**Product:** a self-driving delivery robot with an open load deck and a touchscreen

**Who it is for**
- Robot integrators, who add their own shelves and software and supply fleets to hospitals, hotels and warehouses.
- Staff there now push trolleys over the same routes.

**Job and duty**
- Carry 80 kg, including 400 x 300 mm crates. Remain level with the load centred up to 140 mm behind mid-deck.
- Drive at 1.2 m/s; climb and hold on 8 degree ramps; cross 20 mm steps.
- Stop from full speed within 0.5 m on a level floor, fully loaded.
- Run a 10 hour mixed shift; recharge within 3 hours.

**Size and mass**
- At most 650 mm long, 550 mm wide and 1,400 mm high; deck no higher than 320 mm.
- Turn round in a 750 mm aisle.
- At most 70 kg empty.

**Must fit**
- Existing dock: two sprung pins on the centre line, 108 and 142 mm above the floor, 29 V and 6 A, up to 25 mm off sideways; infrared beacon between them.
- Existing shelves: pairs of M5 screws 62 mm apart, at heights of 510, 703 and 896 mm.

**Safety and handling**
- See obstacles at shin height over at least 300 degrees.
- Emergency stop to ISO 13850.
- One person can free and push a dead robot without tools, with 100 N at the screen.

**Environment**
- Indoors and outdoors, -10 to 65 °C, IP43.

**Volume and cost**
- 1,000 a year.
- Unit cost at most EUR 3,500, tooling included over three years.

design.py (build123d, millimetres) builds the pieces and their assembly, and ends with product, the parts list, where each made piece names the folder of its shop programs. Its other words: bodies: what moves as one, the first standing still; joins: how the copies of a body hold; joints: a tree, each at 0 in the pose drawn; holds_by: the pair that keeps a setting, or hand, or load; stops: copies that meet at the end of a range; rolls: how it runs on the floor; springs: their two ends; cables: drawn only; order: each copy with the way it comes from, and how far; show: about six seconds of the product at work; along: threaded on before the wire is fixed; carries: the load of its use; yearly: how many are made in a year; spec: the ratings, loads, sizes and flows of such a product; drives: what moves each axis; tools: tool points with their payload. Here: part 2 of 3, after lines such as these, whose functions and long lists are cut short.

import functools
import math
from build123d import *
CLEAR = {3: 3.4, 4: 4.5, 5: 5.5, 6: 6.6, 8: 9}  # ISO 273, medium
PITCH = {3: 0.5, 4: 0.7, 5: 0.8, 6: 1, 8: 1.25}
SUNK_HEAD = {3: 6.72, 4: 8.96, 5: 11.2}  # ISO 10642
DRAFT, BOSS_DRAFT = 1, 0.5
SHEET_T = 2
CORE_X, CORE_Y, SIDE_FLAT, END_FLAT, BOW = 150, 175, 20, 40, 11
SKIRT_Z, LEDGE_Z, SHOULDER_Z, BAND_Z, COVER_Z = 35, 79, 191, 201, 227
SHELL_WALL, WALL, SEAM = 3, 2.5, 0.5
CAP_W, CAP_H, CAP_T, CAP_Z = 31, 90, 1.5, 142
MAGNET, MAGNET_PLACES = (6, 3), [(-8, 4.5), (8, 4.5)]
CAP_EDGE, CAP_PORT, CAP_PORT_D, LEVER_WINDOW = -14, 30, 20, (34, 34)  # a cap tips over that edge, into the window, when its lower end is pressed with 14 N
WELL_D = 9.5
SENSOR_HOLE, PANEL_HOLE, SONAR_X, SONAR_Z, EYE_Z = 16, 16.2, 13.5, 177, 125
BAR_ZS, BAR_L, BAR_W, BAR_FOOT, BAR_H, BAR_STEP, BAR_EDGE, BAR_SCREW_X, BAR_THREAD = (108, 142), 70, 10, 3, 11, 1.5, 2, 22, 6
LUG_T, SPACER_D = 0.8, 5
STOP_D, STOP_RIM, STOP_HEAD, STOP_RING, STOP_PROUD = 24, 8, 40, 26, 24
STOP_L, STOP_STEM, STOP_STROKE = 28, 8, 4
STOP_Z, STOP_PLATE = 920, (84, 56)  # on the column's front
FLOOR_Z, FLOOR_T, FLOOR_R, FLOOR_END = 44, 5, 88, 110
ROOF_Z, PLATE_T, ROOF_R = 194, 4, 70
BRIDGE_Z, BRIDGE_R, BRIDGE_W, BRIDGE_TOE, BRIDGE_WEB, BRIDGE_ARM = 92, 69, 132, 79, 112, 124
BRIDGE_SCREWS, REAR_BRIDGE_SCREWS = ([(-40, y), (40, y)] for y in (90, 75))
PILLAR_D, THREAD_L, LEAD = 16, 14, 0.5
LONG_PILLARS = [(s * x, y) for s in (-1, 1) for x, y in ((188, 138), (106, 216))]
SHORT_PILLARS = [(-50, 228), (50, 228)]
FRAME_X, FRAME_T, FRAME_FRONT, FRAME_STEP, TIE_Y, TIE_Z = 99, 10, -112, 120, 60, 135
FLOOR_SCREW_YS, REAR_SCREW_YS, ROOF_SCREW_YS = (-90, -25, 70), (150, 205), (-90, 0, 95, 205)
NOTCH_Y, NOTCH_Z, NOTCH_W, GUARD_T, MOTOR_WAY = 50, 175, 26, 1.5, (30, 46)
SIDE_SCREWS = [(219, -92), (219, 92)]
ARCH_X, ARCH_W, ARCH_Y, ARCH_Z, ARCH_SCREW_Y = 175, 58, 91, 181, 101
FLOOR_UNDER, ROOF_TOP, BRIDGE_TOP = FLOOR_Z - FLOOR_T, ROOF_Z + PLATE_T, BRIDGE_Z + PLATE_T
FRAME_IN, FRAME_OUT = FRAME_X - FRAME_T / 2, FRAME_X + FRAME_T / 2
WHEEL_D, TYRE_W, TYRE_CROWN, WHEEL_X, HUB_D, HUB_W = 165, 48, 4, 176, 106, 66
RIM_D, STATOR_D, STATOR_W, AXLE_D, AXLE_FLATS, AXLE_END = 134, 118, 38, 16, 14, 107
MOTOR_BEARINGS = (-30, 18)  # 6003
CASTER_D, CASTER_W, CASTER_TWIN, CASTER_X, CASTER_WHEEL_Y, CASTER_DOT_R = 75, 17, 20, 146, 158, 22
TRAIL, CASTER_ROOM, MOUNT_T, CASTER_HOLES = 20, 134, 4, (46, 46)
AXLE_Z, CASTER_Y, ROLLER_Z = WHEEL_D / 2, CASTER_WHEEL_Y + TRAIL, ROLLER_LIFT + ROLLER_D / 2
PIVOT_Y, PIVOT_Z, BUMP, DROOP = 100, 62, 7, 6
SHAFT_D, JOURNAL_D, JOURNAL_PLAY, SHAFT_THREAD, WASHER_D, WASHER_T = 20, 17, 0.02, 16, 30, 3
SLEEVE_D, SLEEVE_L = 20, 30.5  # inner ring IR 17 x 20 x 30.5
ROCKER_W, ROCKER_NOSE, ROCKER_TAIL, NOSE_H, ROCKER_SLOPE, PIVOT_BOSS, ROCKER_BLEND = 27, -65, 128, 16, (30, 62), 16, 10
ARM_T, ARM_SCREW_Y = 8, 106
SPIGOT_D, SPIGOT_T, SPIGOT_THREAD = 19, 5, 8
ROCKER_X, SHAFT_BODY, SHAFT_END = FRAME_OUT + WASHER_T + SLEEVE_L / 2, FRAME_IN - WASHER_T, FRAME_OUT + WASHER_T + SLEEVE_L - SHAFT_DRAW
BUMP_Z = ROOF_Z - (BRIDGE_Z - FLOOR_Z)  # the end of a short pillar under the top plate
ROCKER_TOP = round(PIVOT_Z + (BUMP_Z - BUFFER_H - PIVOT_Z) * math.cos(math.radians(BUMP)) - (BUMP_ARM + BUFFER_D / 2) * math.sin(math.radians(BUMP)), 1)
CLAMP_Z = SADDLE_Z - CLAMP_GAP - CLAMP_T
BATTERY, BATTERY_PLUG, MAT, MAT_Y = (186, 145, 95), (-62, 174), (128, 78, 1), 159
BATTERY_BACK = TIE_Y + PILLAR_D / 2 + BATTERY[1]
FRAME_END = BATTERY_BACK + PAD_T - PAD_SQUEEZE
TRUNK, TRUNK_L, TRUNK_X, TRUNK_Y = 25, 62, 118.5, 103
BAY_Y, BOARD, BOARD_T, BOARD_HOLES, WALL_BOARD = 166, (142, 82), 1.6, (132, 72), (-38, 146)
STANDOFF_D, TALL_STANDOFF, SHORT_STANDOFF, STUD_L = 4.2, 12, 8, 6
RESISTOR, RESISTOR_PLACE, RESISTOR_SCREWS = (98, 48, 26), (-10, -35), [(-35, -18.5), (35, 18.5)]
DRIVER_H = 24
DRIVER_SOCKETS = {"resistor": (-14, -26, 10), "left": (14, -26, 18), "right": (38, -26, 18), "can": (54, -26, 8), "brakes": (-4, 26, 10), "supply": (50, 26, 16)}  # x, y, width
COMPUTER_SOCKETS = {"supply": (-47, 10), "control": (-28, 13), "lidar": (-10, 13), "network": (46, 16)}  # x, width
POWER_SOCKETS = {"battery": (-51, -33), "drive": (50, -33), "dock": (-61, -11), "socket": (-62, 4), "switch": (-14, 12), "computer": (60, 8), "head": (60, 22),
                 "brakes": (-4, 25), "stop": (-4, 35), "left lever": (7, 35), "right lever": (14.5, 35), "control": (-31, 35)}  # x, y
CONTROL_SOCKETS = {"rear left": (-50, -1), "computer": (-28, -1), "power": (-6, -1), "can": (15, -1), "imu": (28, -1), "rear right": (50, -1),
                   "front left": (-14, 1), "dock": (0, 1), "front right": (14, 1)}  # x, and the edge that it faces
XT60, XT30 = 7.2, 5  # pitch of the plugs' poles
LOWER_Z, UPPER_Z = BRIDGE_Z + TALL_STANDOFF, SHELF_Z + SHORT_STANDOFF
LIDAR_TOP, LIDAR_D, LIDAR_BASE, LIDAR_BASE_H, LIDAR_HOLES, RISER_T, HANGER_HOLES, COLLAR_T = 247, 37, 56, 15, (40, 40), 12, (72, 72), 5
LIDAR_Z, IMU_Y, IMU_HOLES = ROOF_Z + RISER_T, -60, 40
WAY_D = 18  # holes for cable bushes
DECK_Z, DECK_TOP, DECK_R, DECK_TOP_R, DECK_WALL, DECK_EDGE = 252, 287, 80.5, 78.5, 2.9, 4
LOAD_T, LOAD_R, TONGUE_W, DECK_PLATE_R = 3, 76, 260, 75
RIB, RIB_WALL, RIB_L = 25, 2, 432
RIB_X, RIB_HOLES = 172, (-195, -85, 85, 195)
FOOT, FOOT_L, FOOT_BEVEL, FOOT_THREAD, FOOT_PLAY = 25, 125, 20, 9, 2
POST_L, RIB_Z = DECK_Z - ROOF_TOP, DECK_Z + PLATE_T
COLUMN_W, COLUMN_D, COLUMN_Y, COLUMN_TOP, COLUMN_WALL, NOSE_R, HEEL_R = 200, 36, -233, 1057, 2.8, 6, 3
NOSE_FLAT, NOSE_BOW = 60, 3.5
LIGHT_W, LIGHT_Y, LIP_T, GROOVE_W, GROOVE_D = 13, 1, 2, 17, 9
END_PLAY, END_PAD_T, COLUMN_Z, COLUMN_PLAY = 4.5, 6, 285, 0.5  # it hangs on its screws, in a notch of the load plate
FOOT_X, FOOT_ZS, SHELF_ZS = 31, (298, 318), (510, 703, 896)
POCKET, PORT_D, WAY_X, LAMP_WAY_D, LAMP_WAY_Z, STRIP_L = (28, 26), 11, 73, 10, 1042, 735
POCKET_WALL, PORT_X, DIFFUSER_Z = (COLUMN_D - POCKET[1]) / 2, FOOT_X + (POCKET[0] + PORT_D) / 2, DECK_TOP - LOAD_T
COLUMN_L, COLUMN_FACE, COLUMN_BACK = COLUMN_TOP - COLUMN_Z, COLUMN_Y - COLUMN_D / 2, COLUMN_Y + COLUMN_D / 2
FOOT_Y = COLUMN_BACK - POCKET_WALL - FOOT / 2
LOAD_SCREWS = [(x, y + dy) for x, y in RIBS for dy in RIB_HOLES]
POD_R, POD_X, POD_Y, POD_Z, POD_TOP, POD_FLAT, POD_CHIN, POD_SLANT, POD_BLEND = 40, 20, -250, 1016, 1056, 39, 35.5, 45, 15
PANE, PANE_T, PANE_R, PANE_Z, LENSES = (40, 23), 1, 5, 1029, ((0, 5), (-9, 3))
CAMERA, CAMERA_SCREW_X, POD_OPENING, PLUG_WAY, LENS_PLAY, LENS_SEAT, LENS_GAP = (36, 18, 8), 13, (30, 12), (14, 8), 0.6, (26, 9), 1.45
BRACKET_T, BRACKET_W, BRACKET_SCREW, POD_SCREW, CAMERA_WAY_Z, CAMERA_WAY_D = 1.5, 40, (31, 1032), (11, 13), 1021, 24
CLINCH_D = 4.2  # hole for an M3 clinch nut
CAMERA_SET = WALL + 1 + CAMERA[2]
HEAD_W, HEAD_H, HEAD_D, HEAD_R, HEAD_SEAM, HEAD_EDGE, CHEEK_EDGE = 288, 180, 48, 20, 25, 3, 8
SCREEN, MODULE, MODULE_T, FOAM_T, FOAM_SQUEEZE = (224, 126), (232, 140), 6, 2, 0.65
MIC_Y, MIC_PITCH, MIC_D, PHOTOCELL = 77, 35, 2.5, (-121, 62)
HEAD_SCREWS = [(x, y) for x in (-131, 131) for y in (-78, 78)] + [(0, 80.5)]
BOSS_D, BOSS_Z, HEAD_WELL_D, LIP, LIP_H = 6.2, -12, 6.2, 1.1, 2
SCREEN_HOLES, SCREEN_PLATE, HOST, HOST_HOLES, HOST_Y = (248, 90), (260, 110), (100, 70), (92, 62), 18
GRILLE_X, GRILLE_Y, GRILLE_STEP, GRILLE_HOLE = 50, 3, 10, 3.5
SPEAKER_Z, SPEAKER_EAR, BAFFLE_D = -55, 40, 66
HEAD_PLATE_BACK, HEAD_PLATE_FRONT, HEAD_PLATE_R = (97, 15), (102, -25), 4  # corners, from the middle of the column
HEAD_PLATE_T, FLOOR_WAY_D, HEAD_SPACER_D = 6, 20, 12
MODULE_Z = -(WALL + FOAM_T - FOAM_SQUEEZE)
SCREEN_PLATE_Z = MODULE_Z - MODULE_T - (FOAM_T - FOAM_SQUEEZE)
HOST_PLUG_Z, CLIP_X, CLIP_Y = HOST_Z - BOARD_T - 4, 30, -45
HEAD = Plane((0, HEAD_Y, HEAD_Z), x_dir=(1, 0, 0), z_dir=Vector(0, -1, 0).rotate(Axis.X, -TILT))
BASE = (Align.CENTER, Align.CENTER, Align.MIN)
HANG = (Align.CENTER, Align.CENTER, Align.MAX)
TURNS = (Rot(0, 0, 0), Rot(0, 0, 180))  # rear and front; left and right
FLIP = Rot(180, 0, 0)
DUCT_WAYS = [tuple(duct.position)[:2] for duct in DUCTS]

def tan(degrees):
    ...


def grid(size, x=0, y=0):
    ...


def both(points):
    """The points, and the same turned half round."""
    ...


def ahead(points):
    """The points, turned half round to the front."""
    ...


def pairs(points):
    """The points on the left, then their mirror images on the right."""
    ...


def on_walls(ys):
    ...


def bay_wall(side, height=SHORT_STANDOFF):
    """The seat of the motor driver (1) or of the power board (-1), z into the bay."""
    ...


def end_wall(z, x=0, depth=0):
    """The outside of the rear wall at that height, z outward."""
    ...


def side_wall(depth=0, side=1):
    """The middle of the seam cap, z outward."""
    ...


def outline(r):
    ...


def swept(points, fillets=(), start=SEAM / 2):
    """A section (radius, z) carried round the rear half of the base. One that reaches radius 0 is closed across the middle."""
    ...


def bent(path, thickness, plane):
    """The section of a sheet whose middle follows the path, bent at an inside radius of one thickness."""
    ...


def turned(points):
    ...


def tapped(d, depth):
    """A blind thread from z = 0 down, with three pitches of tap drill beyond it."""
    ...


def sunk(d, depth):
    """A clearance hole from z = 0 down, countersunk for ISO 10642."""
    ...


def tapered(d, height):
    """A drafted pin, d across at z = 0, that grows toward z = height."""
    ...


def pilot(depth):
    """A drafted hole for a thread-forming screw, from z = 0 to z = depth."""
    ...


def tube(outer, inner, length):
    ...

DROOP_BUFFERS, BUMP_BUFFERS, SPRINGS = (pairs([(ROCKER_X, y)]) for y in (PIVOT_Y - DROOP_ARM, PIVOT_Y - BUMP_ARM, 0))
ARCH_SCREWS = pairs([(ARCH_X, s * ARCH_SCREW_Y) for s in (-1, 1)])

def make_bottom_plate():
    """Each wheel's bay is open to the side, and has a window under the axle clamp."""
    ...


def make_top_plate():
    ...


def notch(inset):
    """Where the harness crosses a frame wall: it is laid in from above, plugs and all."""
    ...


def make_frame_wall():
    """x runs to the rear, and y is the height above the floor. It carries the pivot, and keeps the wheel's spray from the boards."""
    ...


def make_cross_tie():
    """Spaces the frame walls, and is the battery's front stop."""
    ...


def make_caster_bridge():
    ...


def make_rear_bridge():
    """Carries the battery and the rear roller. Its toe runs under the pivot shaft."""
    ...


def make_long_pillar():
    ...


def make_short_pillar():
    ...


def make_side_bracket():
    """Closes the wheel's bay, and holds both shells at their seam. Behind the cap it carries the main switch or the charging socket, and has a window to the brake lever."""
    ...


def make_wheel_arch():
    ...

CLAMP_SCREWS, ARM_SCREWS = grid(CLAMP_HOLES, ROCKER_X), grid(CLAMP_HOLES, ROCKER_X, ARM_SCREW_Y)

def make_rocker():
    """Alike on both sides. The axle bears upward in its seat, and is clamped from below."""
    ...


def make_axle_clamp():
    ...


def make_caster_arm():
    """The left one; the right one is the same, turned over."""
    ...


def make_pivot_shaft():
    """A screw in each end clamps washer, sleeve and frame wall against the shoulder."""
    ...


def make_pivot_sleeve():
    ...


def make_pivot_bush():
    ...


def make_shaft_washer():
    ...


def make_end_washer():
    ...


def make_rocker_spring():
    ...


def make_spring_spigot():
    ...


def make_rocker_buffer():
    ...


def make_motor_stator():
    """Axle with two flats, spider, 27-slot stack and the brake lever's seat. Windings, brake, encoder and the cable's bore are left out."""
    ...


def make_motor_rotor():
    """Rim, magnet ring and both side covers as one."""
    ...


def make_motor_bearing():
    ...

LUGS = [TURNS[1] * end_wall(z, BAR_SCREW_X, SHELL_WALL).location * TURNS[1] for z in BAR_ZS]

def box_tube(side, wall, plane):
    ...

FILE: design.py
def make_deck_rib():
    with BuildPart() as rib:
        extrude(box_tube(RIB, RIB_WALL, Plane.XZ), RIB_L / 2, both=True)
        with Locations(*[(0, y, RIB / 2) for y in RIB_HOLES]):
            Hole(CLEAR[5] / 2, RIB + 1)
    return rib.part


def make_column_foot():
    """Its slanted end leads the column on. Both feet are welded in one jig."""
    with BuildPart() as foot:
        with BuildSketch():
            RectangleRounded(FOOT, FOOT, 1)
        extrude(amount=FOOT_L + FOOT)
        split(bisect_by=Plane((0, 0, FOOT_L), z_dir=(0, -tan(FOOT_BEVEL), 1)), keep=Keep.BOTTOM)
        with Locations(*[Pos(0, FOOT / 2, z - RIB_Z) * Rot(-90, 0, 0) for z in FOOT_ZS]):
            add(tapped(5, FOOT_THREAD), mode=Mode.SUBTRACT)
    return foot.part


def column_openings():
    """Where the feet and the harness pass the deck's top."""
    with BuildSketch() as openings:
        with Locations((-FOOT_X, FOOT_Y), (FOOT_X, FOOT_Y)):
            RectangleRounded(FOOT + 2 * FOOT_PLAY, FOOT + 2 * FOOT_PLAY, 4)
        with Locations((-WAY_X, COLUMN_Y), (WAY_X, COLUMN_Y)):
            Circle(WAY_D / 2 + 3)
    return openings.sketch


def deck_line(inset):
    top = RIB_Z + RIB + DECK_WALL - inset
    return [(DECK_R - inset, DECK_Z), (DECK_TOP_R - inset, top), (0, top)]


def make_deck_cover():
    outside, inside = deck_line(0), deck_line(DECK_WALL)
    with BuildPart() as cover:
        add(swept(outside + inside[::-1], [(outside[1], DECK_EDGE), (inside[1], DECK_EDGE - DECK_WALL)], start=0))
        mirror(about=Plane.XZ)
        extrude(column_openings().moved(Pos(0, 0, RIB_Z)), DECK_TOP - RIB_Z, mode=Mode.SUBTRACT)
        with Locations(*[(x, y, DECK_TOP) for x, y in LOAD_SCREWS]):
            Hole(CLEAR[6] / 2, 10)
    return cover.part


def make_load_plate():
    """A tongue at each end runs out to the deck's edge."""
    with BuildPart() as plate:
        with BuildSketch(Plane.XY.offset(DECK_TOP)):
            add(outline(DECK_TOP_R))
            Rectangle(TONGUE_W, 4 * CORE_Y, mode=Mode.INTERSECT)
            add(outline(LOAD_R))
            with Locations((0, COLUMN_FACE)):
                RectangleRounded(COLUMN_W + 2 * COLUMN_PLAY, 2 * (COLUMN_D + COLUMN_PLAY), HEEL_R + COLUMN_PLAY, mode=Mode.SUBTRACT)
        extrude(amount=-LOAD_T)
        with Locations(*[(x, y, DECK_TOP) for x, y in LOAD_SCREWS]):
            add(sunk(4, LOAD_T + 1), mode=Mode.SUBTRACT)
    return plate.part


# ---------------------------------------------------------------- column
def bowed(half, inset, nose, heel):
    """The column's outline, whose front falls back toward its edges as the deck does."""
    face, radius = inset - COLUMN_D / 2, ((COLUMN_W / 2 - NOSE_FLAT) ** 2 + NOSE_BOW ** 2) / (2 * NOSE_BOW) - inset
    edge = face + radius - math.sqrt(radius ** 2 - (half - NOSE_FLAT) ** 2)
    with BuildSketch() as plan:
        with BuildLine():
            Polyline((half, edge), (half, -face), (0, -face), (0, face), (NOSE_FLAT, face))
            TangentArc((NOSE_FLAT, face), (half, edge), tangent=(1, 0))
        make_face()
        fillet(plan.vertices().sort_by_distance((half, edge, 0))[0], nose)
        fillet(plan.vertices().sort_by_distance((half, -face, 0))[0], heel)
        mirror(about=Plane.YZ)
    return plan.sketch


def column_section():
    """A T-groove for the light in each edge; three chambers, two thick-walled pockets for the feet and two screw ports."""
    half = COLUMN_W / 2
    with BuildSketch() as chambers:
        add(bowed(half - GROOVE_D - COLUMN_WALL, COLUMN_WALL, 1, 1))
        with Locations(*both([(FOOT_X, 0)])):
            Rectangle(POCKET[0] + 2 * COLUMN_WALL, COLUMN_D, mode=Mode.SUBTRACT)
            RectangleRounded(*POCKET, 0.5)
        with Locations(*both([(PORT_X, 0)])):
            Circle(PORT_D / 2, mode=Mode.SUBTRACT)
            Circle((6 - PITCH[6]) / 2)
    with BuildSketch() as section:
        add(bowed(half, 0, NOSE_R, HEEL_R))
        with Locations((-half, LIGHT_Y), (half, LIGHT_Y)):
            Rectangle(2 * GROOVE_D, LIGHT_W, mode=Mode.SUBTRACT)
        with Locations(*[(s * (half - (GROOVE_D + LIP_T) / 2), LIGHT_Y) for s in (-1, 1)]):
            RectangleRounded(GROOVE_D - LIP_T, GROOVE_W, 0.5, mode=Mode.SUBTRACT)
        add(chambers.sketch, mode=Mode.SUBTRACT)
    return section.sketch


def on_column(face, x, z):
    """A place on the column's back (1) or front (-1), z outward, in the column's own coordinates."""
    return Pos(x, face * COLUMN_D / 2, z - COLUMN_Z) * Rot(-face * 90, 0, 0)


FOOT_SEATS = [on_column(1, s * FOOT_X, z) for s in (-1, 1) for z in FOOT_ZS]
SHELF_SEATS = [on_column(1, s * FOOT_X, z) for s in (-1, 1) for z in SHELF_ZS]
BRACKET_SEATS = [on_column(-1, s * BRACKET_SCREW[0], BRACKET_SCREW[1]) for s in (-1, 1)]
CAMERA_WAY = on_column(-1, 0, CAMERA_WAY_Z)
STOP_SEATS = [on_column(-1, s * FOOT_X, STOP_Z) for s in (-1, 1)]
STOP_WAY = on_column(-1, 0, STOP_Z)
LAMP_WAYS = [Pos(s * (COLUMN_W / 2 - GROOVE_D), LIGHT_Y, LAMP_WAY_Z - COLUMN_Z) * Rot(0, s * 90, 0) for s in (-1, 1)]


def make_column():
    with BuildPart() as column:
        extrude(column_section(), COLUMN_L)
        for seats, d in ((SHELF_SEATS, 5), (BRACKET_SEATS + STOP_SEATS, 4), ([CAMERA_WAY, STOP_WAY], CAMERA_WAY_D), (LAMP_WAYS, LAMP_WAY_D)):
            with Locations(*seats):
                Hole(d / 2, POCKET_WALL + 1)
        with Locations(*FOOT_SEATS):
            add(sunk(5, POCKET_WALL + 1), mode=Mode.SUBTRACT)
        with Locations((-PORT_X, 0, COLUMN_L), (PORT_X, 0, COLUMN_L)):
            Hole(6 / 2, THREAD_L)
    return column.part


def make_stop_plate():
    """The stop button's yellow ground. The button's nut and body reach into the column's middle chamber."""
    with BuildPart() as plate:
        with BuildSketch():
            RectangleRounded(*STOP_PLATE, 6)
            Circle(PANEL_HOLE / 2, mode=Mode.SUBTRACT)
            with Locations(*both([(FOOT_X, 0)])):
                Circle(CLEAR[4] / 2, mode=Mode.SUBTRACT)
        extrude(amount=SHEET_T)
    return plate.part


def diffuser_section():
    """x = 0 is the column's edge."""
    face, wing, back = LIGHT_W / 2 - 0.35, GROOVE_W / 2 - 0.6, 0.5 - GROOVE_D
    half = [(0, face), (-LIP_T - 0.2, face), (-LIP_T - 0.2, wing), (back, wing), (back, wing - 1.6), (-LIP_T - 1.8, wing - 1.6), (-LIP_T - 1.8, face - 1.6), (-1.6, face - 1.6)]
    with BuildSketch() as section:
        Polygon(*half, *[(x, -y) for x, y in half[::-1]], align=None)
    return section.sketch


def make_diffuser():
    with BuildPart() as diffuser:
        extrude(diffuser_section(), COLUMN_TOP - END_PLAY - DIFFUSER_Z, dir=(0, 0, 1))
    return diffuser.part


def make_diffuser_pad():
    """Holds the diffuser down, and gives as it grows by 1.5 at 65 C."""
    with BuildPart() as pad:
        Box(GROOVE_D - LIP_T - 0.4, GROOVE_W - 1, END_PAD_T, align=BASE)
    return pad.part


# ---------------------------------------------------------------- camera pod
def pod_face(lower, depth=0):
    """The seat of the upper or lower window, z outward."""
    if not lower:
        return Plane((0, POD_Y - POD_FLAT, PANE_Z), x_dir=(1, 0, 0), z_dir=(0, -1, 0)).offset(-depth)
    return Plane((0, POD_Y, POD_Z), x_dir=(1, 0, 0), z_dir=Vector(0, -1, 0).rotate(Axis.X, POD_SLANT)).offset(POD_CHIN - depth)


def pod_roof(depth=0):
    return Plane((0, COLUMN_FACE, POD_TOP), x_dir=(1, 0, 0), z_dir=(0, -tan(DRAFT), 1)).offset(-depth)


POD_SEATS = [pod_roof().location * Pos(s * POD_SCREW[0], -POD_SCREW[1]) for s in (-1, 1)]


def pod_body(inset):
    """Grown from a smaller core, so that the windows' flats blend into the round."""
    with BuildPart() as body:
        with BuildSketch(Plane((0, POD_Y, POD_Z))) as plan:
            SlotCenterToCenter(2 * POD_X, 2 * (POD_R - POD_BLEND))
            split(bisect_by=Plane.XZ)
        extrude(amount=POD_TOP - POD_Z + 5)
        revolve(plan.sketch, Axis((0, POD_Y, POD_Z), (1, 0, 0)), 90)
        for lower in (0, 1):
            split(bisect_by=pod_face(lower, POD_BLEND), keep=Keep.BOTTOM)
        offset(amount=POD_BLEND - inset, kind=Kind.ARC)
        for plane in (pod_roof(inset), Plane((0, POD_Y, 0), z_dir=(0, 1, 0))):
            split(bisect_by=plane, keep=Keep.BOTTOM)
    return body.part


def pod_moulding():
    with BuildPart() as pod:
        add(pod_body(0))
        add(pod_body(WALL), mode=Mode.SUBTRACT)
        split(bisect_by=Plane.XZ.offset(-COLUMN_FACE))
        with BuildSketch(Plane.XZ.offset(-COLUMN_FACE - 1)):
            with Locations(*[(0, pod_face(k, k * WALL / 2).origin.Z) for k in (0, 1)]):
                RectangleRounded(*POD_OPENING, 3)
        extrude(amount=POD_R + 1, taper=-BOSS_DRAFT, mode=Mode.SUBTRACT)
    return pod.part


def make_camera_pod():
    with BuildPart() as pod:
        add(pod_moulding())
        with Locations(*POD_SEATS):
            add(sunk(3, WALL + 1), mode=Mode.SUBTRACT)
    return pod.part


def make_camera_window():
    """The lenses stand through it, flush with its face."""
    with BuildPart() as pane:
        with BuildSketch():
            RectangleRounded(*PANE, PANE_R)
            for x, d in LENSES:
                with Locations((x, 0)):
                    Circle((d + LENS_PLAY) / 2, mode=Mode.SUBTRACT)
        extrude(amount=PANE_T)
    return pane.part


def make_lens_gasket():
    """Seals the window's holes round both lenses."""
    with BuildPart() as gasket:
        with BuildSketch():
            Rectangle(*LENS_SEAT)
            for x, d in LENSES:
                with Locations((x, 0)):
                    Circle(d / 2, mode=Mode.SUBTRACT)
        extrude(amount=FOAM_T)
    return gasket.part


def bracket_path():
    """Up the column, forward under the pod's roof, down behind one camera and back behind the other."""
    half = BRACKET_T / 2
    planes = [Plane.XZ.offset(half - COLUMN_FACE), pod_roof(WALL + half), pod_face(0, CAMERA_SET + half), pod_face(1, CAMERA_SET + half)]
    corners = [a.intersect(b).intersect(Plane.YZ) for a, b in zip(planes, planes[1:])]
    tip = planes[-1].from_local_coords((0, -CAMERA[1] / 2 - 2, 0))
    return [(COLUMN_FACE - half, BRACKET_SCREW[1] - 8), *[(p.Y, p.Z) for p in (*corners, tip)]]


def make_camera_bracket():
    x, z = BRACKET_SCREW
    with BuildPart() as bracket:
        extrude(bent(bracket_path(), BRACKET_T, Plane.YZ), BRACKET_W / 2, both=True)
        with BuildSketch(Plane.XZ.offset(-COLUMN_FACE)):
            with Locations((0, z + 3)):
                RectangleRounded(2 * x + 16, 22, 3)
        extrude(amount=BRACKET_T)
        with BuildSketch(Plane.XZ.offset(-COLUMN_FACE)):
            with Locations((0, z - 8)):
                RectangleRounded(BRACKET_W, 24, 3)
            with Locations((-x, z), (x, z)):
                Circle(CLEAR[4] / 2)
        extrude(amount=BRACKET_T, mode=Mode.SUBTRACT)
        with Locations(*POD_SEATS):
            Hole(CLINCH_D / 2, WALL + BRACKET_T + 1)
        for lower in (0, 1):
            with BuildSketch(pod_face(lower, CAMERA_SET)):
                RectangleRounded(*PLUG_WAY, 2)
            extrude(amount=-BRACKET_T - 0.5, mode=Mode.SUBTRACT)
            with Locations(pod_face(lower, CAMERA_SET)):
                with GridLocations(2 * CAMERA_SCREW_X, 0, 2, 1):
                    Hole(CLEAR[3] / 2, BRACKET_T + 0.5)
    return bracket.part


# ---------------------------------------------------------------- head
HEAD_FLOOR = Plane(HEAD.location.inverse() * Pos(0, COLUMN_Y, COLUMN_TOP))
HEAD_HEEL = HEAD.to_local_coords(Vector(COLUMN_W / 2, COLUMN_BACK, COLUMN_TOP))
HEAD_BACK = Plane((0, HEAD_H / 2, -HEAD_D), x_dir=(1, 0, 0), z_dir=(0, -HEAD_D - HEAD_HEEL.Z, HEAD_HEEL.Y - HEAD_H / 2))
HEAD_WAYS = [(x, 0) for x in (-WAY_X, 0, WAY_X)]
GRILLES = [(-GRILLE_X, GRILLE_Y), (GRILLE_X, GRILLE_Y)]
SPEAKER_SCREWS = [(x + s * SPEAKER_EAR, y) for x, y in GRILLES for s in (-1, 1)]


def head_plan(inset, z=-HEAD_SEAM):
    with BuildSketch(Plane.XY.offset(z)) as plan:
        RectangleRounded(HEAD_W - 2 * inset, HEAD_H - 2 * inset, HEAD_R - inset)
    return plan.sketch


def head_prism(inset, height):
    """The head's outline from the seam, drafted, toward the screen or the back."""
    with BuildPart() as prism:
        extrude(head_plan(inset), abs(height), dir=(0, 0, math.copysign(1, height)), taper=DRAFT)
    return prism.part


def bezel_body(inset):
    with BuildPart() as body:
        add(head_prism(inset, HEAD_SEAM - inset))
        fillet(body.edges().group_by(Axis.Z)[-1], max(HEAD_EDGE - inset, 1))
    return body.part


def make_bezel():
    with BuildPart() as bezel:
        add(bezel_body(0))
        add(bezel_body(WALL), mode=Mode.SUBTRACT)
        with BuildSketch(Plane.XY.offset(-HEAD_SEAM)):  # lip that locates the head shell
            add(head_plan(WALL - LIP, 0))
            add(head_plan(WALL, 0), mode=Mode.SUBTRACT)
        extrude(amount=-LIP_H)
        for points, end in ((HEAD_SCREWS, BOSS_Z), (grid(SCREEN_HOLES), SCREEN_PLATE_Z)):
            with Locations(*[(x, y, end) for x, y in points]):
                add(tapered(BOSS_D, -end - 1))
                add(pilot(-end - 1.7), mode=Mode.SUBTRACT)
        with BuildSketch():
            RectangleRounded(*SCREEN, 1)
            with Locations(*[((k - 1.5) * MIC_PITCH, MIC_Y) for k in range(4)], PHOTOCELL):
                Circle(MIC_D / 2)
        extrude(amount=-WALL, mode=Mode.SUBTRACT)
    return bezel.part


@functools.cache
def head_body(inset):
    """A slab behind the seam, with a wedge that runs down to the column."""
    top, bottom = Vector(HEAD_W / 2 - 2, HEAD_H / 2 - 12, -HEAD_D), Vector(COLUMN_W / 2 + 6, -HEAD_H / 2, -HEAD_D)
    cheek, back = Plane(top, z_dir=(bottom - top).cross(HEAD_HEEL - top)).offset(-inset), HEAD_BACK.offset(-inset)
    with BuildPart() as wedge:
        with Locations((HEAD_W / 2, 0, -HEAD_SEAM)):
            Box(HEAD_W, 2 * HEAD_H, 2 * HEAD_D, align=HANG)
        split(bisect_by=cheek, keep=Keep.BOTTOM)
        split(bisect_by=back, keep=Keep.BOTTOM)
        fillet(wedge.edges().filter_by(cheek).filter_by(back).sort_by(Axis.X)[-1], CHEEK_EDGE - inset)
        mirror(about=Plane.YZ)
        add(head_prism(inset, -2 * HEAD_D), mode=Mode.INTERSECT)
    with BuildPart() as body:
        add(head_prism(inset, HEAD_SEAM - HEAD_D + inset))
        add(wedge.part)
        split(bisect_by=back, keep=Keep.BOTTOM)
        split(bisect_by=HEAD_FLOOR.offset(inset))
        if inset < WALL / 2:  # the rim of the back is blended outside only
            walls = body.faces().filter_by(lambda face: abs(face.normal_at().Z) < 0.1 and face.center().Y > -HEAD_H / 2 + HEAD_R / 10)
            rim = [edge for edge in walls.edges() if edge.bounding_box().max.Z < inset - HEAD_D + 0.1 and edge.length > HEAD_EDGE]
            fillet(rim, HEAD_EDGE - inset)
    return body.part


@functools.cache
def head_moulding():
    with BuildPart() as inside:  # screw wells, speaker baffles and their bosses
        with Locations(*[(x, y, BOSS_Z) for x, y in HEAD_SCREWS]):
            add(tapered(HEAD_WELL_D + 3.2, -2 * HEAD_D))
        with Locations(*[(x, y, SPEAKER_Z) for x, y in GRILLES]):
            add(tapered(BAFFLE_D + 3, -HEAD_D))
            add(turned([(0, -HEAD_D), (BAFFLE_D / 2 - HEAD_D * tan(BOSS_DRAFT), -HEAD_D), (BAFFLE_D / 2, 0), (0, 0)]), mode=Mode.SUBTRACT)
        with Locations(*[(x, y, SPEAKER_Z) for x, y in SPEAKER_SCREWS]):
            add(tapered(BOSS_D, -HEAD_D))
            add(pilot(-HEAD_D), mode=Mode.SUBTRACT)
        add(head_body(WALL / 2) + extrude(head_plan(WALL), HEAD_SEAM, mode=Mode.PRIVATE), mode=Mode.INTERSECT)
    with BuildPart() as shell:
        add(head_body(0))
        add(head_body(WALL), mode=Mode.SUBTRACT)
        extrude(head_plan(WALL - LIP - 0.2), -LIP_H - 0.3, mode=Mode.SUBTRACT)
        add(inside.part)
        with Locations(*[(x, y, BOSS_Z - 2) for x, y in HEAD_SCREWS]):
            add(tapered(HEAD_WELL_D, -HEAD_D), mode=Mode.SUBTRACT)
            Hole(CLEAR[3] / 2, 3)
        with BuildSketch(Plane.XY.offset(SPEAKER_Z)):
            with Locations(*GRILLES):
                for ring in range(4):
                    with PolarLocations(ring * GRILLE_STEP, max(6 * ring, 1)):
                        Circle(GRILLE_HOLE / 2)
        extrude(amount=-HEAD_D, mode=Mode.SUBTRACT)
    return shell.part


def make_head_shell():
    with BuildPart() as shell:
        add(head_moulding())
        for points, d in ((HEAD_WAYS, FLOOR_WAY_D), (both([(PORT_X, 0)]), HEAD_SPACER_D + 0.2)):
            with Locations(*[HEAD_FLOOR.location * Pos(x, y) for x, y in points]):
                Hole(d / 2, WALL + 0.5)
    return shell.part


def make_head_plate():
    """Holds the head shell's floor on the column, out to its walls. Its screws clamp through steel spacers, and not through the plastic."""
    with BuildPart() as plate:
        with BuildSketch() as outline:
            Polygon(*pairs([HEAD_PLATE_BACK]), *reversed(pairs([HEAD_PLATE_FRONT])), align=None)
            fillet(outline.vertices(), HEAD_PLATE_R)
            with Locations(*HEAD_WAYS):
                Circle(WAY_D / 2, mode=Mode.SUBTRACT)
            with Locations(*both([(PORT_X, 0)])):
                Circle(CLEAR[6] / 2, mode=Mode.SUBTRACT)
        extrude(amount=HEAD_PLATE_T)
    return plate.part


def make_screen_plate():
    """Presses the screen into the bezel and carries the interface computer."""
    with BuildPart() as plate:
        with BuildSketch():
            RectangleRounded(*SCREEN_PLATE, 5)
            with Locations(*grid(SCREEN_HOLES)):
                Circle(CLEAR[3] / 2, mode=Mode.SUBTRACT)
            with Locations(*grid(HOST_HOLES, 0, HOST_Y)):
                Circle(STANDOFF_D / 2, mode=Mode.SUBTRACT)
            with Locations((-HOST[0] + 15, 0)):
                RectangleRounded(16, 30, 4, mode=Mode.SUBTRACT)
        extrude(amount=-SHEET_T)
    return plate.part


def make_screen_gasket():
    """Keeps rain out between bezel and screen."""
    with BuildPart() as gasket:
        with BuildSketch():
            Rectangle(*MODULE)
            Rectangle(SCREEN[0] + 1, SCREEN[1] + 1, mode=Mode.SUBTRACT)
        extrude(amount=FOAM_T)
    return gasket.part


def make_screen_pad():
    with BuildPart() as pad:
        with BuildSketch():
            Rectangle(MODULE[0] - 4, SCREEN_PLATE[1])
            Rectangle(MODULE[0] - 24, SCREEN_PLATE[1] - 20, mode=Mode.SUBTRACT)
        extrude(amount=FOAM_T)
    return pad.part


# ---------------------------------------------------------------- boards
def board(size, holes):
    with BuildPart() as pcb:
        with BuildSketch():
            RectangleRounded(*size, 3)
            with Locations(*grid(holes)):
                Circle(3.2 / 2, mode=Mode.SUBTRACT)
        extrude(amount=BOARD_T)
    return pcb.part


def make_power_board():
    return board(BOARD, BOARD_HOLES)


def make_control_board():
    return board(BOARD, BOARD_HOLES)


# ---------------------------------------------------------------- bought units
def make_battery():
    """x = 0 is its middle and y = 0 its back."""
    with BuildPart() as pack:
        Box(*BATTERY, align=(Align.CENTER, Align.MAX, Align.MIN))
        fillet(pack.edges().filter_by(Axis.Y) + pack.edges().filter_by(Axis.X).group_by(Axis.Y)[0] + pack.edges().filter_by(Axis.Z).group_by(Axis.Y)[0], 6)
        with Locations((BATTERY_PLUG[0], 0, BATTERY_PLUG[1] - BRIDGE_TOP - MAT[2])):  # XT60 socket
            Box(16, 8, 8)
        with Locations((0, 0, BATTERY[2] - 25)):  # grip
            Box(70, 30, 20, mode=Mode.SUBTRACT)
    return pack.part


def finned_case(height):
    """A unit on the boards' hole pattern."""
    with BuildPart() as case:
        add(board(BOARD, BOARD_HOLES))
        with Locations((0, 2, 0)):
            Box(BOARD[0] - 22, BOARD[1] - 4, height, align=BASE)
        with Locations((0, 0, height)):
            with GridLocations(8, 0, 14, 1):
                Box(5, BOARD[1] + 2, 5, align=HANG, mode=Mode.SUBTRACT)
    return case.part


def make_motor_driver():
    with BuildPart() as driver:
        add(finned_case(DRIVER_H))
        for x, y, width in DRIVER_SOCKETS.values():
            with Locations((x, y, DRIVER_H)):
                Box(width, 12, 8, align=HANG)
    return driver.part


def make_navigation_computer():
    with BuildPart() as computer:
        add(finned_case(36))
        for x, width in COMPUTER_SOCKETS.values():
            with Locations((x, -BOARD[1] / 2 + 2, 10)):
                Box(width, 6, 10)
    return computer.part


def make_brake_resistor():
    with BuildPart() as resistor:
        Box(*RESISTOR[:2], 3, align=BASE)
        Box(RESISTOR[0], RESISTOR[2], RESISTOR[2], align=BASE)
        with Locations(*RESISTOR_SCREWS):
            Hole(CLEAR[4] / 2)
    return resistor.part

def make_interface_computer():
    with BuildPart() as host:
        add(board(HOST, HOST_HOLES))
        with Locations((0, 0, BOARD_T)):
            Box(36, 36, 8, align=BASE)
            with Locations((0, HOST[1] / 2 - 5), (0, 5 - HOST[1] / 2)):  # rows of sockets
                Box(76, 10, 8, align=BASE)
            with Locations((HOST[0] / 2 - 5, 0), (5 - HOST[0] / 2, 0)):
                Box(10, 44, 8, align=BASE)
    return host.part


def make_lidar_scanner():
    height = LIDAR_TOP - LIDAR_Z
    with BuildPart() as lidar:
        with BuildSketch():
            RectangleRounded(LIDAR_BASE, LIDAR_BASE, 8)
        extrude(amount=LIDAR_BASE_H)
        Cylinder(LIDAR_D / 2 + 2, height - 15, align=BASE)
        Cylinder(LIDAR_D / 2, height, align=BASE)
        fillet(lidar.edges().group_by(Axis.Z)[-1], 1)
        with Locations(*grid(LIDAR_HOLES)):
            Cylinder(3 / 2, 7, align=BASE, mode=Mode.SUBTRACT)
    return lidar.part


def make_inertial_unit():
    with BuildPart() as unit:
        Box(IMU_HOLES + 10, 24, 2, align=BASE)
        Box(IMU_HOLES - 10, 30, 14, align=BASE)
        with Locations(*both([(IMU_HOLES / 2, 0)])):
            Hole(CLEAR[3] / 2)
    return unit.part


def panel_part(d, proud, length, shank=SENSOR_HOLE, ring=0):
    """ring: the groove between its rim and its middle."""
    with BuildPart() as part:
        Cylinder(d / 2, proud, align=BASE)
        fillet(part.edges().group_by(Axis.Z)[-1], proud / 3)
        Cylinder(shank / 2, length, align=HANG)
        if ring:
            with Locations((0, 0, proud - 0.8)):
                add(tube(ring + 1.6, ring, 1), mode=Mode.SUBTRACT)
    return part.part


def make_ultrasonic_sensor():
    return panel_part(17.5, 1.5, 16, SENSOR_HOLE + 0.5, ring=12)


def make_docking_sensor():
    with BuildPart() as sensor:
        add(panel_part(17.5, 1.5, 18, ring=12))
        with Locations((0, 0, 1.5)):
            Hole(3, 1)
    return sensor.part


def make_blanking_plug():
    """Closes the rear shell where the front one has the docking receiver."""
    return panel_part(18, 2, 10)


def make_stop_button():
    """Collar and body. Its latch and contacts are left out."""
    stem = STOP_STEM / 2 + 0.05
    with BuildPart() as body:
        add(panel_part(STOP_D, STOP_RIM, STOP_L))
        add(turned([(0, STOP_RIM), (0, -8 - STOP_STROKE), (stem + 1, -8 - STOP_STROKE), (stem + 1, -6), (stem, -6), (stem, STOP_RIM)]), mode=Mode.SUBTRACT)
    return body.part


def make_stop_plunger():
    """A palm pushes it on to the collar, where it latches. A turn frees it."""
    stem, under = STOP_STEM / 2, STOP_RIM + STOP_STROKE
    with BuildPart() as plunger:
        with Locations((0, 0, under)):
            add(panel_part(STOP_HEAD, STOP_PROUD - under, under + 6, STOP_STEM, STOP_RING))
        with Locations((0, 0, -6)):
            Cylinder(stem + 1, 2, align=HANG)
    return plunger.part


def make_main_switch():
    return panel_part(18, 2, 18, ring=12)


def make_charging_socket():
    with BuildPart() as socket:
        add(panel_part(18, 2, 18))
        with Locations((0, 0, 2)):
            Hole(5, 10)
    return socket.part


def make_panel_nut():
    with BuildPart() as nut:
        with BuildSketch():
            RegularPolygon(19 / 2, 6, major_radius=False)
            Circle(SENSOR_HOLE / 2, mode=Mode.SUBTRACT)
        extrude(amount=-3)
    return nut.part


def make_cable_bush(panel):
    r, barb = WAY_D / 2 - 0.05, -panel - 0.1
    with BuildPart() as bush:
        add(turned([(r - 1, barb - 2), (r - 0.3, barb - 2), (r + 0.45, barb), (r, barb), (r, 0), (r + 2, 0), (r + 2, 1.2), (r - 1, 1.2)]))
        with PolarLocations(r, 8):
            Box(4, 1, 2 * panel, align=HANG, mode=Mode.SUBTRACT)
    return bush.part


def make_wiring_duct():
    with BuildPart() as duct:
        extrude(box_tube(TRUNK, 1.2, Plane.XZ), TRUNK_L / 2, both=True)
        with GridLocations(0, 12.5, 1, 4):
            Box(TRUNK, 5, TRUNK - 8, mode=Mode.SUBTRACT)
    return duct.part


def make_edge_guard():
    with BuildPart() as guard:
        extrude(notch(-2 * GUARD_T), FRAME_T / 2 + GUARD_T, both=True)
        extrude(notch(-2 * GUARD_T) - notch(0), FRAME_T / 2, both=True, mode=Mode.SUBTRACT)
        extrude(notch(GUARD_T), FRAME_T, both=True, mode=Mode.SUBTRACT)
    return guard.part


def make_cable_clip():
    height = SCREEN_PLATE_Z - SHEET_T - HOST_PLUG_Z
    with BuildPart() as clip:
        with BuildSketch(Plane.XZ):
            Rectangle(14, 1.5, align=(Align.CENTER, Align.MIN))
            Rectangle(3, height, align=(Align.CENTER, Align.MIN))
            with Locations((0, height)):
                Circle(4)
                Circle(5 / 2, mode=Mode.SUBTRACT)
        extrude(amount=4, both=True)
    return clip.part


def make_contact_spacer():
    """Lets the lug clamp on brass, and not on the shell."""
    return tube(SPACER_D, 3.2, SHELL_WALL)


def make_head_spacer():
    return tube(HEAD_SPACER_D, 6.4, WALL)


def make_cap_magnet():
    with BuildPart() as magnet:
        Cylinder(MAGNET[0] / 2, MAGNET[1], align=BASE)
    return magnet.part


def make_cover_plug():
    """Lies flush in the mouth of a screw well, and holds by its rib."""
    r = WELL_D / 2 + (COVER_Z - ROOF_TOP - WALL) * tan(BOSS_DRAFT)
    return turned([(0, 0), (0, -1.5), (r - 1.5, -1.5), (r - 1.5, -6), (r - 0.3, -6), (r + 0.2, -4), (r, -2), (r, 0)])


def make_ring_lug():
    with BuildPart() as lug:
        with BuildSketch():
            Circle(3.5)
            Rectangle(12, 5, align=(Align.MIN, Align.CENTER))
            Circle(3.2 / 2, mode=Mode.SUBTRACT)
        extrude(amount=-LUG_T)
        with Locations((10, 0, 0)):
            Box(8, 5, 5, align=HANG)
    return lug.part


def make_light_strip():
    with BuildPart() as strip:
        Box(0.6, 10, STRIP_L, align=(Align.MIN, Align.CENTER, Align.MIN))
        with Locations(*[(0, 0, 15 + 30 * k) for k in range(24)]):
            Box(2, 5, 5, align=(Align.MIN, Align.CENTER, Align.CENTER))
    return strip.part


def make_camera():
    with BuildPart() as camera:
        Box(*CAMERA, align=BASE)
        Box(*LENS_SEAT, CAMERA_SET - LENS_GAP, align=BASE)
        for x, d in LENSES:
            with Locations((x, 0, CAMERA[2])):
                Cylinder(d / 2, CAMERA_SET - CAMERA[2] + PANE_T, align=BASE)
        with Locations(*both([(CAMERA_SCREW_X, 0)])):
            Cylinder(3 / 2, 6, align=BASE, mode=Mode.SUBTRACT)
    return camera.part


def make_touchscreen():
    with BuildPart() as screen:
        Box(*MODULE, MODULE_T, align=HANG)
        with BuildSketch():
            RectangleRounded(SCREEN[0] - 1, SCREEN[1] - 1, 1)
        extrude(amount=-MODULE_Z - 0.3)
    return screen.part


def make_speaker():
    with BuildPart() as speaker:
        with BuildSketch():
            Circle(BAFFLE_D / 2 + 1.5)
            SlotCenterToCenter(2 * SPEAKER_EAR, 10)
            with Locations(*both([(SPEAKER_EAR, 0)])):
                Circle(CLEAR[3] / 2, mode=Mode.SUBTRACT)
        extrude(amount=2)
        add(turned([(0, 2), (31, 2), (16, 9), (16, 16), (0, 16)]))
        add(turned([(0, 0), (29, 0), (10, 6), (0, 4)]), mode=Mode.SUBTRACT)
    return speaker.part


def make_microphone_bar():
    with BuildPart() as bar:
        Box(3 * MIC_PITCH + 12, 11, 3, align=HANG)
        with Locations((0, 4, 0)):
            Box(BOSS_D + 3, 10, 3, align=HANG, mode=Mode.SUBTRACT)
    return bar.part


def make_light_sensor():
    with BuildPart() as sensor:
        Box(7, 10, 3, align=HANG)
    return sensor.part


def make_antenna():
    with BuildPart() as antenna:
        Box(70, 14, 1, align=HANG)
    return antenna.part


def make_screw(d, length, head_d, head_h):
    """Button or pan head; the origin lies under the head."""
    with BuildPart() as screw:
        Cylinder(head_d / 2, head_h, align=BASE)
        fillet(screw.edges().group_by(Axis.Z)[-1], 0.8 * head_h)
        Cylinder(d / 2, length, align=HANG)
    return screw.part


def make_sunk_screw(d, length):
    return turned([(0, 0), (0, -length), (d / 2, -length), (d / 2, (d - SUNK_HEAD[d]) / 2), (SUNK_HEAD[d] / 2, 0)])


def make_lock_nut():
    with BuildPart() as nut:
        with BuildSketch():
            RegularPolygon(10 / 2, 6, major_radius=False)
        extrude(amount=5.2)
        Cylinder(4.5, 7, align=BASE)
        Hole(6 / 2)
    return nut.part


def make_clinch_nut():
    return turned([(1.5, -0.9), (CLINCH_D / 2, -0.9), (CLINCH_D / 2, 0), (3.15, 0), (3.15, 1.5), (1.5, 1.5)])


def make_standoff(length):
    return tube(STANDOFF_D, 3, length)


def make_wall_standoff():
    with BuildPart() as standoff:
        with BuildSketch():
            RegularPolygon(5.5 / 2, 6, major_radius=False)
        extrude(amount=SHORT_STANDOFF)
        Cylinder(3 / 2, STUD_L, align=HANG)
        with Locations((0, 0, SHORT_STANDOFF)):
            Hole(3 / 2, STUD_L)
    return standoff.part


# ---------------------------------------------------------------- harness
def lead(d, colour, *corners, first="frame"):
    """A cable along the corners, each rounded to 3.4 diameters."""
    points = [Vector(p) for p in corners]
    ways = [(b - a).normalized() for a, b in zip(points, points[1:])]
    through = [(points[0], ways[0])]
    for corner, before, after in zip(points[1:], ways, ways[1:]):
        half, radius = math.radians(before.get_angle(after)) / 2, 3.4 * d
        reach, rise = radius * math.tan(half), radius / math.cos(half) - radius
        through += [(corner - before * reach, before), (corner + (after - before).normalized() * rise, (before + after).normalized()), (corner + after * reach, after)]
    through.append((points[-1], ways[-1]))
    through = through[:1] + [a for a, b in zip(through[1:], through[2:]) if min((b[0] - a[0]).length, (a[0] - points[0]).length) > 1] + through[-1:]
    return {"d": d, "finish": f"{colour} rubber", "through": [[first if k < 3 else "frame", [round(v, 2) for v in p], [round(v, 3) for v in way]] for k, (p, way) in enumerate(through)]}


def power_plug(name, x, du=0):
    """From a socket of the power board into the bay, as far as x."""
    u, v = POWER_SOCKETS[name]
    start = bay_wall(-1).from_local_coords((u + du, v, BOARD_T))
    return [tuple(start), (x, start.Y, start.Z)]


def driver_plug(name, x, du=0):
    u, v, _ = DRIVER_SOCKETS[name]
    start = bay_wall(1).from_local_coords((u + du, v, DRIVER_H))
    return [tuple(start), (x, start.Y, start.Z)]


def control_plug(name, y):
    """From a socket at the control board's edge, as far as y."""
    u, edge = CONTROL_SOCKETS[name]
    z = LOWER_Z + BOARD_T + 2.5
    return [(-u, -BAY_Y - edge * (BOARD[1] / 2 - 6), z), (-u, y, z)]


def computer_plug(name, y):
    x = -COMPUTER_SOCKETS[name][0]
    return [(x, BOARD[1] / 2 + 1 - BAY_Y, UPPER_Z + 10), (x, y, UPPER_Z + 10)]


def trunk(side, lane, y, z, x):
    """From the rear end of a wiring duct forward, and through the frame wall's notch as far as x."""
    return [(side * (TRUNK_X + lane), TRUNK_Y + TRUNK_L / 2 + 3, z), (side * (TRUNK_X + lane), NOTCH_Y + y, z), (x, NOTCH_Y + y, z)]


def riser(side, z):
    """Up a rear post, forward through the deck, and up a side chamber of the column."""
    post, level, x = DUCT_WAYS[side < 0], RIB_Z + RIB - 7, side * (WAY_X - 4)
    return [(*post, z), (*post, level), (x, 60, level), (x, COLUMN_Y, level), (x, COLUMN_Y, COLUMN_TOP + 22)]


def in_head(*points):
    return [HEAD.from_local_coords(p) for p in points]


def harness():
    """Each lead to a shell lies in a loop that lets the shell be drawn off by 280 and set down."""
    host, low, mid, high = HOST_PLUG_Z, 174, 181, 187
    hinge, behind, loop_y, floor = -69, -40, 229, LOWER_Z + BOARD_T + 2.5
    to_host = lambda x: in_head((x, hinge, host), (x, HOST_Y - HOST[1] / 2, host))
    tail = lambda seat, depth, turn=TURNS[0]: tuple((turn * seat.location * Pos(0, 0, -depth)).position)
    cables = []
    for s, side, turn_x in ((1, "left", 12), (-1, "right", -22)):
        cables.append(lead(9, "black", (s * AXLE_END, 0, AXLE_Z), (turn_x, 0, AXLE_Z), *driver_plug(side, turn_x)[::-1], first=f"{side} rocker"))
        plug = power_plug(f"{side} lever", -62 + 4 * s)
        cables.append(lead(2.5, "brown", (s * AXLE_END, -6.3, AXLE_Z), (s * 80, -6.3, AXLE_Z), (s * 66, -22, AXLE_Z - 6), *[(-32, -22, AXLE_Z - 6)] * (s > 0), *plug[::-1], first=f"{side} rocker"))
        seat = end_wall(SONAR_Z, s * SONAR_X)
        z = tail(seat, 27)[2]
        cables.append(lead(3, "grey", tail(seat, 16), tail(seat, 27), (s * 42, loop_y, z), (s * 42, loop_y, floor), (s * 165, loop_y, floor), (s * 165, loop_y, high), (s * (TRUNK_X + 6.5), 205, high),
                           *trunk(s, 6.5, -2, high, s * 60)[1:], (s * 60, 40, 98), (s * 50, -85, 98), *control_plug(f"rear {side}", -105)[::-1]))
        seat = end_wall(SONAR_Z, -s * SONAR_X)
        cables.append(lead(3, "grey", *control_plug(f"front {side}", -loop_y), (s * 145, -loop_y, floor), (s * 145, -loop_y, z), tail(seat, 27, TURNS[1]), tail(seat, 16, TURNS[1])))
        groove, y = s * (COLUMN_W / 2 - GROOVE_D + 1.6), COLUMN_Y + LIGHT_Y
        cables.append(lead(2, "white", (groove, y, COLUMN_Z + 10 + STRIP_L), (groove, y, LAMP_WAY_Z), (s * (WAY_X + 4), y, LAMP_WAY_Z), (s * (WAY_X + 4), y, COLUMN_TOP + 22),
                           *in_head((s * 62, hinge + 16, host), (s * 62, HOST_Y - 20, host), (s * HOST[0] / 2, HOST_Y - 20, host))))
        for dy, colour in ((1.5, "red"), (-1.5, "black")):
            x, y = s * (GRILLE_X + 25), GRILLE_Y + dy
            cables.append(lead(1.6, colour, *in_head((x, y, SPEAKER_Z + 4.8), (x, y, behind + dy), (x, -45 + dy, behind + dy), (x, -45 + dy, host - dy), (x, HOST_Y - 12, host - dy), (s * HOST[0] / 2, HOST_Y - 12, host - dy))))
        feed = HEAD_BACK.from_local_coords((s * 40, 28, -WALL - 1))
        cables.append(lead(1.2, "black", *in_head(feed, feed - HEAD_BACK.z_dir * 12, (s * 19, 45, behind), (s * 19, hinge, behind)), *to_host(s * 19)))
    port = side_wall(CAP_T + SHELL_WALL + 14).from_local_coords((0, CAP_PORT, 0))
    for s, name, x, d in ((1, "socket", -20, 5.5), (-1, "switch", -46, 4)):
        plug, y, z = power_plug(name, x), NOTCH_Y - 8, high + 1
        cables.append(lead(d, "black", (s * port.X, SENSOR_HOLE / 2, port.Z), (s * port.X, 20, port.Z), (s * port.X, y, z), (x, y, z), *plug[::-1]))
    for s, colour in ((1, "red"), (-1, "black")):
        pole, x, y = s * XT60 / 2, BATTERY_PLUG[0] - s * XT60 / 2, BATTERY_BACK + 20 - 3 * s
        duct = trunk(-1, -3.5 - 3 * s, 4 + 3 * s, low, -34 + 4 * s)
        cables.append(lead(3.6, colour, (x, BATTERY_BACK + 4, BATTERY_PLUG[1]), (x, y, BATTERY_PLUG[1]), (duct[0][0], y, low), *duct[1:], *power_plug("battery", duct[-1][0], pole)[::-1]))
        cables.append(lead(3.6, colour, *power_plug("drive", -40, -pole), *driver_plug("supply", 20, -pole)[::-1]))
        crimp, bend = ((LUGS[s > 0] * Pos(along, 0, -2.5)).position for along in (14, 24))
        loop, lane, level = -132 + 5 * s, 60 - 3 * s, high - 2 * s
        cables.append(lead(3, colour, crimp, bend, (loop, -236, crimp.Z), (loop, -236, level), (lane, -236, level), (lane, -150, level), (-36, -112, level), (-36, -60, level), (-36, -10, 160 - 2 * s),
                           *power_plug("dock", -36 - 3 * s, s * XT30 / 2)[::-1]))
    eye, hoop, post = tail(end_wall(EYE_Z), 29, TURNS[1]), -219, DUCT_WAYS[1]
    resistor = (RESISTOR_PLACE[0] + RESISTOR[0] / 2, RESISTOR_PLACE[1], FLOOR_Z + RESISTOR[2] / 2)
    cables += [
        lead(3, "yellow", (-2, COLUMN_Y + 4, STOP_Z + SENSOR_HOLE / 2), (-2, COLUMN_Y + 4, COLUMN_TOP + 24), (-WAY_X - 2, COLUMN_Y + 4, COLUMN_TOP + 24), (-WAY_X - 2, COLUMN_Y + 4, RIB_Z + 10), (-WAY_X - 2, 60, RIB_Z + 10),
             (post[0] + 5, post[1] + 2, RIB_Z + 10), (post[0] + 5, post[1] + 2, mid), *trunk(-1, 0, 6, mid, 2), (2, 20, 130), *power_plug("stop", -36)[::-1]),
        lead(3, "grey", *control_plug("dock", hoop), (-88, hoop, 165), (85, hoop, 165), (85, hoop, eye[2]), (0, hoop, eye[2]), tail(end_wall(EYE_Z), 18, TURNS[1])),
        lead(5, "grey", *power_plug("control", -46), (-46, -30, 100), (-40, -75, 100), *control_plug("power", -100)[::-1]),
        lead(3, "green", *driver_plug("can", 20), *control_plug("can", -100)[::-1]),
        lead(3, "red", *power_plug("brakes", -30), *driver_plug("brakes", 20)[::-1]),
        lead(3, "white", resistor, (52, *resistor[1:]), (52, -30, 80), (38, -24, 96), *driver_plug("resistor", 38)[::-1]),
        lead(4, "black", *power_plug("computer", 10), *computer_plug("supply", -98)[::-1]),
        lead(3, "black", *computer_plug("control", -112), *control_plug("computer", -112)[::-1]),
        lead(4, "black", (0, 0, LIDAR_Z), (0, 0, 172), (8, -60, 172), *computer_plug("lidar", -95)[::-1]),
        lead(3, "black", (-10, IMU_Y - 15, high), (-10, -106, high), *control_plug("imu", -106)[::-1]),
        lead(5, "black", *power_plug("head", -34), (-34, -60, 145), (-10, -10, 150), *trunk(-1, 6, 0, mid, -10)[::-1], *riser(-1, mid), *to_host(-CLIP_X)),
        lead(5, "blue", *computer_plug("network", -100), (28, -20, 150), *trunk(1, 6, 0, mid, 28)[::-1], *riser(1, mid), *to_host(CLIP_X)),
        lead(3, "black", pod_face(0, CAMERA_SET).origin, (4, COLUMN_Y + 3, PANE_Z), (4, COLUMN_Y + 3, COLUMN_TOP + 24), *to_host(8)),
        lead(3, "black", pod_face(1, CAMERA_SET).origin, pod_face(1, CAMERA_SET + 42).origin - (3, 0, 0), (-4, COLUMN_Y - 3, COLUMN_TOP + 18), *to_host(-8)),
        lead(1, "orange", *in_head((15 - HOST[0], 8, MODULE_Z - MODULE_T), (15 - HOST[0], 8, host), (-HOST[0] / 2 - 15, HOST_Y, host), (-HOST[0] / 2, HOST_Y, host))),
        lead(2, "grey", *in_head((-32, MIC_Y, -WALL - 3), (-32, MIC_Y, host), (-32, HOST_Y + HOST[1] / 2, host))),
        lead(2, "grey", *in_head((*PHOTOCELL, -WALL - 3), (*PHOTOCELL, host), (-HOST[0] / 2 - 20, HOST_Y + 16, host), (-HOST[0] / 2, HOST_Y + 16, host))),
    ]
    return cables


if __name__ == "__main__":
    def at(points, z, way=Rot()):
        return [Pos(x, y, z) * way for x, y in points]

    def turns(places):
        return [turn * place for turn in TURNS for place in places]

    def copies(piece, places):
        return [place * piece for place in places]

    front, head, column = TURNS[1], HEAD.location, Pos(0, COLUMN_Y, COLUMN_Z)
    outward, backward = Rot(0, 90, 0), Rot(-90, 0, 0)
    axle = outward * Rot(0, 0, 90)
    wheel = Pos(WHEEL_X, 0, AXLE_Z) * axle
    casters = turns([Pos(-CASTER_X, CASTER_Y), Pos(CASTER_X, CASTER_Y)])
    rear_caster_screws = pairs(grid(CASTER_HOLES, CASTER_X, CASTER_Y))
    bay, strap = ahead(grid(BOARD_HOLES, 0, BAY_Y)), Pos(0, FRAME_END, TIE_Z) * backward

    def across(x):
        """Left and right, for a piece that is drawn from the side."""
        return [Plane.YZ.offset(s * x).location for s in (1, -1)]

    def on_pivot(*places):
        return [Pos(0, PIVOT_Y, PIVOT_Z) * turn * outward * place for turn in TURNS for place in places]

    def on_boards(height):
        return [bay_wall(s, height).location * Pos(*p) for s in (1, -1) for p in grid(BOARD_HOLES)]

    def on_host(z):
        return [head * p for p in at(grid(HOST_HOLES, 0, HOST_Y), z, FLIP)]

    bar_screws = [front * end_wall(z, s * BAR_SCREW_X, SHELL_WALL + LUG_T * (s > 0)).location * FLIP for z in BAR_ZS for s in (-1, 1)]
    ports = [side_wall(CAP_T + SHELL_WALL, s).location * Pos(0, CAP_PORT) for s in (1, -1)]
    stop = column * STOP_WAY
    m6x8, m6x10, m6x16, m6x20 = (make_screw(6, length, 10.5, 3.3) for length in (8, 10, 16, 20))
    m5x10, m5x16 = (make_screw(5, length, 9.5, 2.75) for length in (10, 16))
    m4x6, m4x8 = (make_screw(4, length, 7.6, 2.2) for length in (6, 8))
    m3x6, m3x8, m3x20 = (make_screw(3, length, 5.6, 2.4) for length in (6, 8, 20))
    tapping, sunk_m3 = make_screw(2.9, 9.5, 5.5, 2.4), make_sunk_screw(3, 6)

    assembly = Compound(children=[
        make_bottom_plate(),  # Bottom plate-1
        make_top_plate(),  # Top plate-1
        front * make_caster_bridge(),  # Caster bridge-1
        make_rear_bridge(),  # Rear bridge-1
        *copies(make_frame_wall(), across(FRAME_X)),  # Frame wall
        *copies(make_edge_guard(), across(FRAME_X)),  # Edge guard
        Pos(-FRAME_IN, TIE_Y, TIE_Z) * outward * make_cross_tie(),  # Cross tie-1
        *copies(m6x20, [Pos(0, TIE_Y, TIE_Z) * turn * outward * Pos(0, 0, FRAME_OUT) for turn in TURNS]),  # Tie screw
        *copies(make_long_pillar(), at(ahead(LONG_PILLARS), BRIDGE_TOP)),  # Long pillar
        *copies(make_short_pillar(), at(ahead(SHORT_PILLARS), FLOOR_Z) + at(BUMP_BUFFERS, BUMP_Z)),  # Short pillar
        *copies(make_side_bracket(), TURNS),  # Side bracket
        *copies(make_wheel_arch(), turns([Pos(ARCH_X, 0) * Rot(0, 0, 90)])),  # Wheel arch
        *copies(m6x16, at(ahead(SHORT_PILLARS), FLOOR_UNDER, FLIP)),  # Bottom screw
        *copies(m6x16, at(ahead(LONG_PILLARS), BRIDGE_Z, FLIP) + at(ahead(SHORT_PILLARS), BRIDGE_TOP)),  # Pillar screw
        *copies(m6x16, at(ahead(LONG_PILLARS) + BUMP_BUFFERS, ROOF_TOP)),  # Top screw
        *copies(m5x16, at(on_walls(FLOOR_SCREW_YS), FLOOR_UNDER, FLIP) + at(on_walls(REAR_SCREW_YS), BRIDGE_Z, FLIP) + at(on_walls(ROOF_SCREW_YS), ROOF_TOP)),  # Wall screw
        *copies(m5x10, at(REAR_BRIDGE_SCREWS + ahead(BRIDGE_SCREWS), FLOOR_Z + PLATE_T)),  # Bridge screw
        *copies(m4x8, at(both(SIDE_SCREWS), FLOOR_UNDER, FLIP)),  # Side bracket screw
        *copies(m4x6, at(ARCH_SCREWS, FLOOR_Z + SHEET_T)),  # Arch screw

        Pos(0, PIVOT_Y, PIVOT_Z) * outward * make_pivot_shaft(),  # Pivot shaft-1
        *copies(make_shaft_washer(), on_pivot(Pos(0, 0, SHAFT_BODY), Pos(0, 0, FRAME_OUT))),  # Shaft washer
        *copies(make_pivot_sleeve(), on_pivot(Pos(0, 0, ROCKER_X - SLEEVE_L / 2))),  # Pivot sleeve
        *copies(make_end_washer(), on_pivot(Pos(0, 0, ROCKER_X + SLEEVE_L / 2))),  # End washer
        *copies(make_screw(8, 16, 14, 4.4), on_pivot(Pos(0, 0, ROCKER_X + SLEEVE_L / 2 + WASHER_T))),  # Pivot screw
        *copies(make_rocker(), across(ROCKER_X)),  # Rocker
        *copies(make_pivot_bush(), on_pivot(Pos(0, 0, ROCKER_X + ROCKER_W / 2), Pos(0, 0, ROCKER_X - ROCKER_W / 2) * FLIP)),  # Pivot bush
        *copies(make_rocker_buffer(), at(DROOP_BUFFERS, FLOOR_Z) + at(BUMP_BUFFERS, BUMP_Z, FLIP)),  # Rocker buffer
        *copies(make_rocker_spring(), at(SPRINGS, ROCKER_TOP)),  # Rocker spring
        *copies(make_spring_spigot(), at(SPRINGS, ROOF_Z, FLIP) + at(SPRINGS, ROCKER_TOP)),  # Spring spigot
        *copies(m6x10, at(SPRINGS, ROOF_Z - SPIGOT_T, FLIP) + at(SPRINGS, ROCKER_TOP + SPIGOT_T)),  # Spigot screw
        *copies(make_axle_clamp(), turns([Pos(ROCKER_X, 0, CLAMP_Z)])),  # Axle clamp
        *copies(m6x20, at(pairs(CLAMP_SCREWS), CLAMP_Z, FLIP)),  # Clamp screw
        *copies(make_caster_arm(), [Pos(0, 0, BRIDGE_Z + ARM_T / 2) * Rot(0, over, 0) for over in (0, 180)]),  # Caster arm
        *copies(m6x20, at(pairs(ARM_SCREWS), BRIDGE_Z + ARM_T)),  # Arm screw
        *copies(make_motor_stator(), turns([wheel])),  # Motor stator
        *copies(make_motor_rotor(), turns([wheel])),  # Motor rotor
        *copies(make_motor_bearing(), turns([wheel * Pos(0, 0, z) for z in MOTOR_BEARINGS])),  # Motor bearing
